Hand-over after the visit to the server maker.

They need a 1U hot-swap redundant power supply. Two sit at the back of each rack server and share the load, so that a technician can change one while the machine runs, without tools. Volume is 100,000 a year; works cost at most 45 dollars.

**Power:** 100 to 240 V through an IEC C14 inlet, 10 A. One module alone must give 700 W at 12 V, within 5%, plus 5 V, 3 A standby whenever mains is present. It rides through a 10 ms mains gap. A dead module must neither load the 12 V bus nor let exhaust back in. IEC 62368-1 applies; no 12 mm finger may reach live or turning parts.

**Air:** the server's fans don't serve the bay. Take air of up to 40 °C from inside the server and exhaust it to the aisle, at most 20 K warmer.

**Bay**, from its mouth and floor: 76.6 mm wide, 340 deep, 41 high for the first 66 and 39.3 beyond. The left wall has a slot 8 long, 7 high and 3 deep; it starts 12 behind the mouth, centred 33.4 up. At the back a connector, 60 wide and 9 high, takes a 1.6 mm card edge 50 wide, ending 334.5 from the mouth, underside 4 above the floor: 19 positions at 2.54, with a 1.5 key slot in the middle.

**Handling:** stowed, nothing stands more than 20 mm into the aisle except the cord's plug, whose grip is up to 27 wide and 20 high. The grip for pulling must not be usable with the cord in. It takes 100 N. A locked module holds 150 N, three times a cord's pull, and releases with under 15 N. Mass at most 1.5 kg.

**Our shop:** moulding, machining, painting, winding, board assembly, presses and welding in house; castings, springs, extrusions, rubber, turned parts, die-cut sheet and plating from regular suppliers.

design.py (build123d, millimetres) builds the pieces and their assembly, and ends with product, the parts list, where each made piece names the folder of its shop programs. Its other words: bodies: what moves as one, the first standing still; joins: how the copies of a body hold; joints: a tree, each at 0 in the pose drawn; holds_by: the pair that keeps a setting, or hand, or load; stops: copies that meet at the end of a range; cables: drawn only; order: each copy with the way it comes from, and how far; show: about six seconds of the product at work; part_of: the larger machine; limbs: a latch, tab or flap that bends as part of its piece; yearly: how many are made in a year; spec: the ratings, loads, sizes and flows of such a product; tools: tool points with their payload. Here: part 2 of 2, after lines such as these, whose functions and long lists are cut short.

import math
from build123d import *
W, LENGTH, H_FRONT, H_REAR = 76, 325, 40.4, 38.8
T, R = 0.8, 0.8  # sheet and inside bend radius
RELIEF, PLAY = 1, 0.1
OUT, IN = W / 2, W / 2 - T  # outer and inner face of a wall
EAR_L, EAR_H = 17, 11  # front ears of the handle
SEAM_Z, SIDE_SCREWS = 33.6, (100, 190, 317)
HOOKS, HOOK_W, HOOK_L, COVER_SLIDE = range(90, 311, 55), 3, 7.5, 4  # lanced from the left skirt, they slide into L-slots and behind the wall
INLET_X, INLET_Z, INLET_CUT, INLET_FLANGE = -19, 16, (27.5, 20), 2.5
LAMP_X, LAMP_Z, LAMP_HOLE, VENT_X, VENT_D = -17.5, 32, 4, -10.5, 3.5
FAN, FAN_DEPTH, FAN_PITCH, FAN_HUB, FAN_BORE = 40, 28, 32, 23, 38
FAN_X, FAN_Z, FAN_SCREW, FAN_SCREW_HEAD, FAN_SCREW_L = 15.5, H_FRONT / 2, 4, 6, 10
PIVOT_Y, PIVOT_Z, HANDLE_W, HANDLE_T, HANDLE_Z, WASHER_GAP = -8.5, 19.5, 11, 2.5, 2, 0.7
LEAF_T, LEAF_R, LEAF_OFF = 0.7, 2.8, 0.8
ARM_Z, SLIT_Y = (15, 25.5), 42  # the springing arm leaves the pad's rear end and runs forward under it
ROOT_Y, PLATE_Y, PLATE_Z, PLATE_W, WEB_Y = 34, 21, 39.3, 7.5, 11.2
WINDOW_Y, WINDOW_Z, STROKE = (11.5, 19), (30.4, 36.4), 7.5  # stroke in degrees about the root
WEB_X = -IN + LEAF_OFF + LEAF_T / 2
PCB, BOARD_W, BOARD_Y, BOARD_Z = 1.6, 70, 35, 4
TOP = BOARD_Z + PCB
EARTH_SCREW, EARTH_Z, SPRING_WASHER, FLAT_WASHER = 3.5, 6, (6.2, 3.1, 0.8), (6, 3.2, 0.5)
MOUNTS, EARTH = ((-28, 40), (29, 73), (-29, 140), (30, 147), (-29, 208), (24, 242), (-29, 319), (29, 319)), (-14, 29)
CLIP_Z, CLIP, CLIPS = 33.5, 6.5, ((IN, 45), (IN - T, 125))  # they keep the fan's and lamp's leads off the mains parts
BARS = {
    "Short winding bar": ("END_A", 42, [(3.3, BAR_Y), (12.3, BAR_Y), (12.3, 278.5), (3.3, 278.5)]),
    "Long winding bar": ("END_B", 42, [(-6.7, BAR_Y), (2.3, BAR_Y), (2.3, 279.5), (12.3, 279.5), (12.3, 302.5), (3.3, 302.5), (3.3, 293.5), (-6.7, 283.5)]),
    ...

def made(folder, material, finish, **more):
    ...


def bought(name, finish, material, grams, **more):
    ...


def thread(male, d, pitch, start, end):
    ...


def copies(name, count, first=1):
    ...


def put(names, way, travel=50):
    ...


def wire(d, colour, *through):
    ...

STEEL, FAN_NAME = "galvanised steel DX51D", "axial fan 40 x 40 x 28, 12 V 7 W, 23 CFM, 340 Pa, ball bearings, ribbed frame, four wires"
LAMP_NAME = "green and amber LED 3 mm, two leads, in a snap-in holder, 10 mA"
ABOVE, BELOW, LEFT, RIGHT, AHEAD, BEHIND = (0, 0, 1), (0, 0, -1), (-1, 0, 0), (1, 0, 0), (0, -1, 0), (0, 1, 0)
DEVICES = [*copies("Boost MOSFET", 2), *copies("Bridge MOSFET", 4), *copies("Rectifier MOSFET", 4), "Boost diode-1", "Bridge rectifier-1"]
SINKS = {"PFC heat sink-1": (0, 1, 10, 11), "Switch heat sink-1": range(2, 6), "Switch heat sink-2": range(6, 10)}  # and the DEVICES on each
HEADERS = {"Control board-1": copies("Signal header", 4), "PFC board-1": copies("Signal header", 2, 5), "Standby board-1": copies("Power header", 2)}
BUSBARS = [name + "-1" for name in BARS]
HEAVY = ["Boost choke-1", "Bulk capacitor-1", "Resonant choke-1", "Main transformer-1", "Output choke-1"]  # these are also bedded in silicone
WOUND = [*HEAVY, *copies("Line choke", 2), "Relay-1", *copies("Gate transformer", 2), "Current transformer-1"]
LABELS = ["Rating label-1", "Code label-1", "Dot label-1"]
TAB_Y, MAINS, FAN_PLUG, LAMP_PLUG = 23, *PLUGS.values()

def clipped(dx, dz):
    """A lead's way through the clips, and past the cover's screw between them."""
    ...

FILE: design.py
def sink_steps(n, sink):
    side = LEFT if n == 2 else RIGHT
    return {"group": sink, "steps": [
        {"put": [sink]}, put(copies("Sink pin", 2, 2 * n + 1) + ["Thermistor-1"] * (n == 0), BELOW), put([DEVICES[k] for k in SINKS[sink]], side),
        *[put([f"{name}-{k + 1}" for k in SINKS[sink]], side) for name in ("Flat washer", "Spring washer", "Device screw")]]}


def card_steps(card):
    standby = card == "Standby board-1"
    return {"group": card, "steps": [{"put": [card]}, put(HEADERS[card], RIGHT if standby else LEFT), *[put("Standby transformer-1", RIGHT)] * standby]}


product = {
    "name": "1U hot-swap server power supply, 720 W",
    "yearly": 100000,
    "part_of": "rack server",

    "pieces": {
        "Base": made("base", STEEL, "zinc steel"),
        "Cover": made("cover", STEEL, "zinc steel"),
        "Front panel": made("front_panel", STEEL, "zinc steel"),
        "Handle": made("handle", "aluminium 5052-H32", "aluminium"),
        "Latch leaf": made("latch", "stainless spring steel 301", "stainless steel"),
        "Catch": made("catch", "zinc", "zinc steel", set=True),
        "Thumb tab": made("thumb_tab", "PC-ABS V0", "#8a5558 plastic"),
        "Fan film": made("fan_film", "PC V0", "#353335 plastic"),
        "Rating label": made("rating_label", "PET", "#ecebf3 plastic"),
        "Code label": made("code_label", "PET", "white plastic"),
        "Dot label": made("dot_label", "PET", "#d9661f plastic"),
        "Top liner": made("top_liner", "PC V0", "black plastic", flexible=True),
        "Tray liner": made("tray_liner", "PC V0", "black plastic", flexible=True),
        **{name: made(name.lower().replace(" ", "_"), "copper", "tin") for name in BARS},
        "PFC heat sink": made("pfc_sink", "aluminium 6063-T6", "aluminium"),
        "Switch heat sink": made("switch_sink", "aluminium 6063-T6", "aluminium"),
        "Main board": made("main_board", "FR4", "green plastic"),
        "Control board": made("control_board", "FR4", "green plastic"),
        "PFC board": made("pfc_board", "FR4", "green plastic"),
        "Standby board": made("standby_board", "FR4", "green plastic"),
        "Fan frame": bought(FAN_NAME, "black plastic", "PBT-GF30 V0", 30),
        "Fan rotor": bought(FAN_NAME, "black plastic", "PBT-GF30 V0", 20),
        "Fan label": bought(FAN_NAME, "white plastic", "PET", 0.1),
        "Inlet": bought("IEC appliance inlet C14, 10 A 250 V, snap-in, 0.8 mm panel", "black plastic", "PA6 V0", 11),
        "Lamp holder": bought(LAMP_NAME, "black plastic", "PA6", 0.1),
        "Lamp": bought(LAMP_NAME, "#9fb8a4 plastic", "epoxy", 0.2),
        "Tab screw": {"bought": "TAPPING 2.2x5"},
        "Board screw": {"bought": "ISO7045 M3x6"},
        "Device screw": {"bought": "ISO7045 M3x8"},
        "Earth screw": bought("pan-head screw M3.5 x 6, cross recess", "zinc steel", "steel", 0.9, threads=thread(True, EARTH_SCREW, 0.6, 0, -6)),
        "Spring washer": bought("spring lock washer M3, DIN 127 B, 3.1 x 6.2 x 0.8", "zinc steel", "spring steel", 0.1),
        "Flat washer": bought("small plain washer M3, ISO 7092, 3.2 x 6 x 0.5", "zinc steel", "steel", 0.1),
        "Wave washer": bought("wave spring washer 4.3 x 9 x 0.1, free height 1, for 4 mm shaft, 15 N", "blackened steel", "spring steel", 0.04, flexible=True),
        "Cable clip": bought("self-adhesive cable clip for 4.5 mm", "white plastic", "PA6 V0", 0.3),
        "Fan screw": bought("countersunk thread-forming fan screw 4 x 10, cross recess", "nickel", "steel", 0.9, threads=thread(True, FAN_SCREW, -1.4, -T, -FAN_SCREW_L)),
        "Cover screw": bought("countersunk screw M3 x 4, small head, cross recess, with a locking patch", "nickel", "steel", 0.25, threads=thread(True, 3, 0.5, -0.5, -4)),
        "Panel rivet": bought("countersunk tubular rivet 2.5 x 3, as set", "blackened steel", "steel", 0.1, set=True),
        "Latch rivet": bought("countersunk tubular rivet 2.5 x 2.5, as set", "blackened steel", "steel", 0.1, set=True),
        "Pivot rivet": bought("countersunk shoulder rivet, shoulder 4 x 3.2, semi-tubular tenon 3, as set", "nickel", "steel", 0.45, set=True),
        "Standoff": bought("self-clinching standoff M3 x 4 for thin sheet", "zinc steel", "steel", 0.3, threads=thread(False, 3, 0.5, BOARD_Z, 0)),
        "Earth standoff": bought("self-clinching standoff M3.5 x 6 for thin sheet", "zinc steel", "steel", 0.6, threads=thread(False, EARTH_SCREW, 0.6, EARTH_Z, 0)),
        "Toothed washer": bought("toothed lock washer DIN 6797 M3.5", "zinc steel", "spring steel", 0.1),
        "Earth lug": bought("crimp ring terminal M3.5, 0.5-1.5 mm2", "tin", "copper", 0.8),
        "Sink pin": bought("knurled solder pin 2 x 10.5 with a collar, tinned", "tin", "brass", 0.4),
        "Thermistor": bought("NTC thermistor 10k, 1.9 mm bead on a spacer", "black plastic", "epoxy", 0.1),
        "Signal header": bought("right-angle card header, 8 pins at 2.54", "black plastic", "PBT-GF30 V0", 0.6),
        "Power header": bought("right-angle card header, 3 pins at 5.08, 7 A", "black plastic", "PBT-GF30 V0", 0.5),
        # Losses at full load and 100 V, where they are highest
        "Boost MOSFET": bought("MOSFET 600 V 120 mR, TO-220F, 4.25 W", "black plastic", "epoxy", 2),  # two in parallel
        "Bridge MOSFET": bought("MOSFET 500 V 250 mR, TO-220F, 2.5 W", "black plastic", "epoxy", 2),
        "Rectifier MOSFET": bought("MOSFET 80 V 2.8 mR, TO-220F, 2.5 W", "black plastic", "epoxy", 2),
        "Boost diode": bought("silicon carbide diode 600 V 10 A, TO-220F, 3.5 W", "black plastic", "epoxy", 2),
        "Bridge rectifier": bought("bridge rectifier 600 V 25 A, GBU, 13.5 W", "black plastic", "epoxy", 4),
        "Line choke": bought("common-mode choke 2 x 2 mH 10 A, ring core, loses 1.5 W", "copper", "ferrite and copper", 22),
        "Relay": bought("relay, 12 V coil, contact 250 V 16 A", "black plastic", "PBT-GF30 V0", 9),
        "Boost choke": bought("PFC choke 300 uH 10 A, ring core, loses 6 W", "copper", "iron powder and copper", 70),
        "Bulk capacitor": bought("electrolytic capacitor 470 uF 450 V, 30 x 45", "#3a2a24 plastic", "aluminium", 50),
        "Gate transformer": bought("gate-drive transformer 1:1:1, 4 kV, loses 0.2 W", "#e0c040 plastic", "ferrite and copper", 5),
        "Current transformer": bought("current transformer 1:100, 4 kV, loses 0.1 W", "#e0c040 plastic", "ferrite and copper", 3),
        "Resonant choke": bought("resonant choke 15 uH 5 A, 20 mm ring core, loses 1.5 W", "copper", "iron powder and copper", 16),
        "Main transformer": bought("transformer PQ32/25, 24:1:1, 100 kHz, 4 kV, litz and copper strip, loses 7 W", "#e0c040 plastic", "ferrite and copper", 100),
        "Output choke": bought("output choke 2 uH 65 A, ring core, loses 3 W", "copper", "iron powder and copper", 55),
        "Standby transformer": bought("flyback transformer EF20, 8:1:1.1, leakage 2% at most, 13 V 2 A and bias, 4 kV, loses 0.7 W", "#e0c040 plastic", "ferrite and copper", 15),
    },
    "bodies": {"case": [], "handle": ["Handle-1"], "rotor": ["Fan rotor-1"]},
    "joins": [
        *[[rivet, piece, "stake"] for rivet in copies("Panel rivet", 4) for piece in ("Base-1", "Front panel-1")],
        *[[rivet, piece, "stake"] for rivet in copies("Latch rivet", 2) for piece in ("Base-1", "Latch leaf-1")],
        *[[rivet, "Base-1", "stake"] for rivet in copies("Pivot rivet", 2)],
        ["Catch-1", "Latch leaf-1", "stake"],
        *[[standoff, "Base-1", "press"] for standoff in [*copies("Standoff", len(MOUNTS)), "Earth standoff-1"]],  # clinched
        ["Inlet-1", "Front panel-1", "snap"], ["Lamp holder-1", "Front panel-1", "snap"],
        *[[film, "Fan frame-1", "glue"] for film in copies("Fan film", 2)],
        *[[sheet, "Cover-1", "glue"] for sheet in [*LABELS, "Top liner-1"]],
        ["Tray liner-1", "Base-1", "rests"],  # the standoffs locate it and the board shuts it in
        *[[f"Sink pin-{2 * n + k}", sink, "press"] for n, sink in enumerate(SINKS) for k in (1, 2)],
        *[[part, "Main board-1", "solder"] for part in [*WOUND, *DEVICES, *BUSBARS, "Thermistor-1", *copies("Sink pin", 6), *sum(HEADERS.values(), [])]],
        *[[part, "Main board-1", "glue"] for part in HEAVY],
        ["Thermistor-1", "PFC heat sink-1", "glue"], *[[clip, "Base-1", "glue"] for clip in copies("Cable clip", len(CLIPS))],
        *[[header, card, "solder"] for card, headers in HEADERS.items() for header in headers],
        ["Standby transformer-1", "Standby board-1", "solder"],
    ],
    "joints": [
        {"name": "handle", "type": "hinge", "on": "case", "moves": "handle", "at": [0, PIVOT_Y, PIVOT_Z], "axis": LEFT, "range": [0, 90], "holds_by": ["Wave washer-1", "Handle-1"]},
        {"name": "fan", "type": "hinge", "on": "case", "moves": "rotor", "at": [FAN_X, 0, FAN_Z], "axis": BEHIND},
    ],

    "limbs": [{"name": "latch", "of": "Latch leaf-1", "box": [[LEAF_T + PLAY / 2 - IN, -EAR_L, 0], [0, ROOT_Y - 0.5, H_FRONT]], "at": [WEB_X, ROOT_Y, sum(ARM_Z) / 2], "axis": ABOVE,
               "range": [0, STROKE], "with": ["Catch-1", "Thumb tab-1", "Tab screw-1"]}],
    "stops": [{"joint": "handle", "at": 0, "between": ["Handle-1", "Base-1"]}, {"joint": "handle", "at": 90, "between": ["Handle-1", "Base-1"]},
              {"joint": "latch", "at": 0, "between": ["Catch-1", "Base-1"]}, {"joint": "latch", "at": STROKE, "between": ["latch", "Front panel-1"]}],

    "cables": [  # soldered and sleeved at inlet and lamp, plugged at the board; fan and lamp leads run in insulating sleeves
        wire(2.4, "brown", ((INLET_X + 7, TAB_Y, INLET_Z + 2), BEHIND), ((MAINS[0] + 4, MAINS[1], TOP + 9), BELOW)),
        wire(2.4, "blue", ((INLET_X - 7, TAB_Y, INLET_Z + 2), BEHIND), ((MAINS[0] - 4, MAINS[1], TOP + 9), BELOW)),
        wire(2.4, "green", ((INLET_X, TAB_Y, INLET_Z - 2), BEHIND), ((-27, EARTH[1], 16), LEFT), ((-34, EARTH[1], 12), BELOW), ((EARTH[0] - 15, EARTH[1], EARTH_Z + 2.1), RIGHT)),
        wire(2.4, "black", ((33, T + FAN_DEPTH, 31), BEHIND), *clipped(0, -0.8), ((*FAN_PLUG, TOP + 6), BELOW)),
        *[wire(1, colour, ((LAMP_X + s * 0.9, 10, LAMP_Z), BEHIND), ((-8, 33 - 0.6 * s, 38), RIGHT), ((28, 33 - 0.6 * s, 38), RIGHT), *clipped(0.6 * s, 1.2),
               ((LAMP_PLUG[0], LAMP_PLUG[1] + s, TOP + 6), BELOW)) for s, colour in ((-1, "red"), (1, "black"))],
    ],
    "order": [
        {"put": ["Base-1"]}, put([*copies("Standoff", len(MOUNTS)), "Earth standoff-1"], BELOW), put("Front panel-1", AHEAD),
        put(copies("Panel rivet", 2), LEFT), put(copies("Panel rivet", 2, 3), RIGHT),
        {"group": "latch", "steps": [{"put": ["Latch leaf-1"]}, put("Catch-1", LEFT), put("Thumb tab-1", AHEAD), put("Tab screw-1", BEHIND)]},
        {"put": ["@latch"], "path": [[4, 0, 0], [0, -8, 0], [0, 0, 30]]}, put(copies("Latch rivet", 2), LEFT),
        put("Inlet-1", AHEAD), put(["Lamp holder-1", "Lamp-1"], AHEAD),
        put(["Fan frame-1", "Fan rotor-1", "Fan label-1"], ABOVE), put(copies("Fan screw", 4), AHEAD),
        put("Wave washer-1", RIGHT, 20), put("Wave washer-2", LEFT, 20), put("Handle-1", AHEAD), put("Pivot rivet-1", RIGHT, 20), put("Pivot rivet-2", LEFT, 20),
        *[put(piece, ABOVE) for piece in ("Toothed washer-1", "Earth lug-1", "Earth screw-1", "Tray liner-1")],
        *[sink_steps(n, sink) for n, sink in enumerate(SINKS)], *[card_steps(card) for card in HEADERS],
        {"group": "board", "steps": [{"put": ["Main board-1"]}, put(BUSBARS[:-1], BELOW), put(BUSBARS[-1], ABOVE), put(WOUND, ABOVE), *[put("@" + group, ABOVE) for group in [*SINKS, *HEADERS]]]},
        {"put": ["@board"], "path": [[0, 0, 2], [0, 22, 0], [0, 0, 50]]}, *[put(copies(name, len(MOUNTS), len(DEVICES) + 1), ABOVE) for name in ("Flat washer", "Spring washer")],
        put(copies("Board screw", len(MOUNTS)), ABOVE), put(copies("Cable clip", len(CLIPS)), ABOVE),
        {"group": "cover", "steps": [{"put": ["Cover-1"]}, put("Top liner-1", BELOW)]},
        {"put": ["@cover"], "path": [[0, COVER_SLIDE, 0], [0, 0, 50]]}, put(copies("Cover screw", 2), ABOVE), put(copies("Cover screw", len(SIDE_SCREWS), 3), RIGHT),
        put("Fan film-1", BELOW), put(["Fan film-2", *LABELS], ABOVE),
    ],
    "show": [{"light": True, "seconds": 0.5}, {"move": {"fan": 1800}, "seconds": 2, "steady": True}, {"move": {"handle": 90}, "seconds": 1.2},
             {"move": {"latch": STROKE}, "seconds": 0.6}, {"move": {"latch": 0}, "seconds": 0.5}, {"move": {"handle": 0}, "seconds": 1.2}],
    "spec": {
        "size": [W, None, H_FRONT], "volts": 230, "watts": 720,  # any mains from 100 to 240 V
        "mates": [["Inlet-1", "C14"], ["Front panel-1", "fan 40 seat"]],
        "swap": {"pull": AHEAD, "grip": "Handle-1", "release": "latch", "tools": False},
        "air": {"in": BEHIND, "watts": 85, "rise": 15, "inlet": 40},
        "amps": {"Main board-1": 59, **{name + "-1": amps for name, (_, amps, _) in BARS.items()}},
        "loads": [{"on": "Handle-1", "newtons": 100, "way": AHEAD}, {"on": "Catch-1", "newtons": 150, "way": BEHIND}],  # the catch holds three times a cord's pull
    },
}
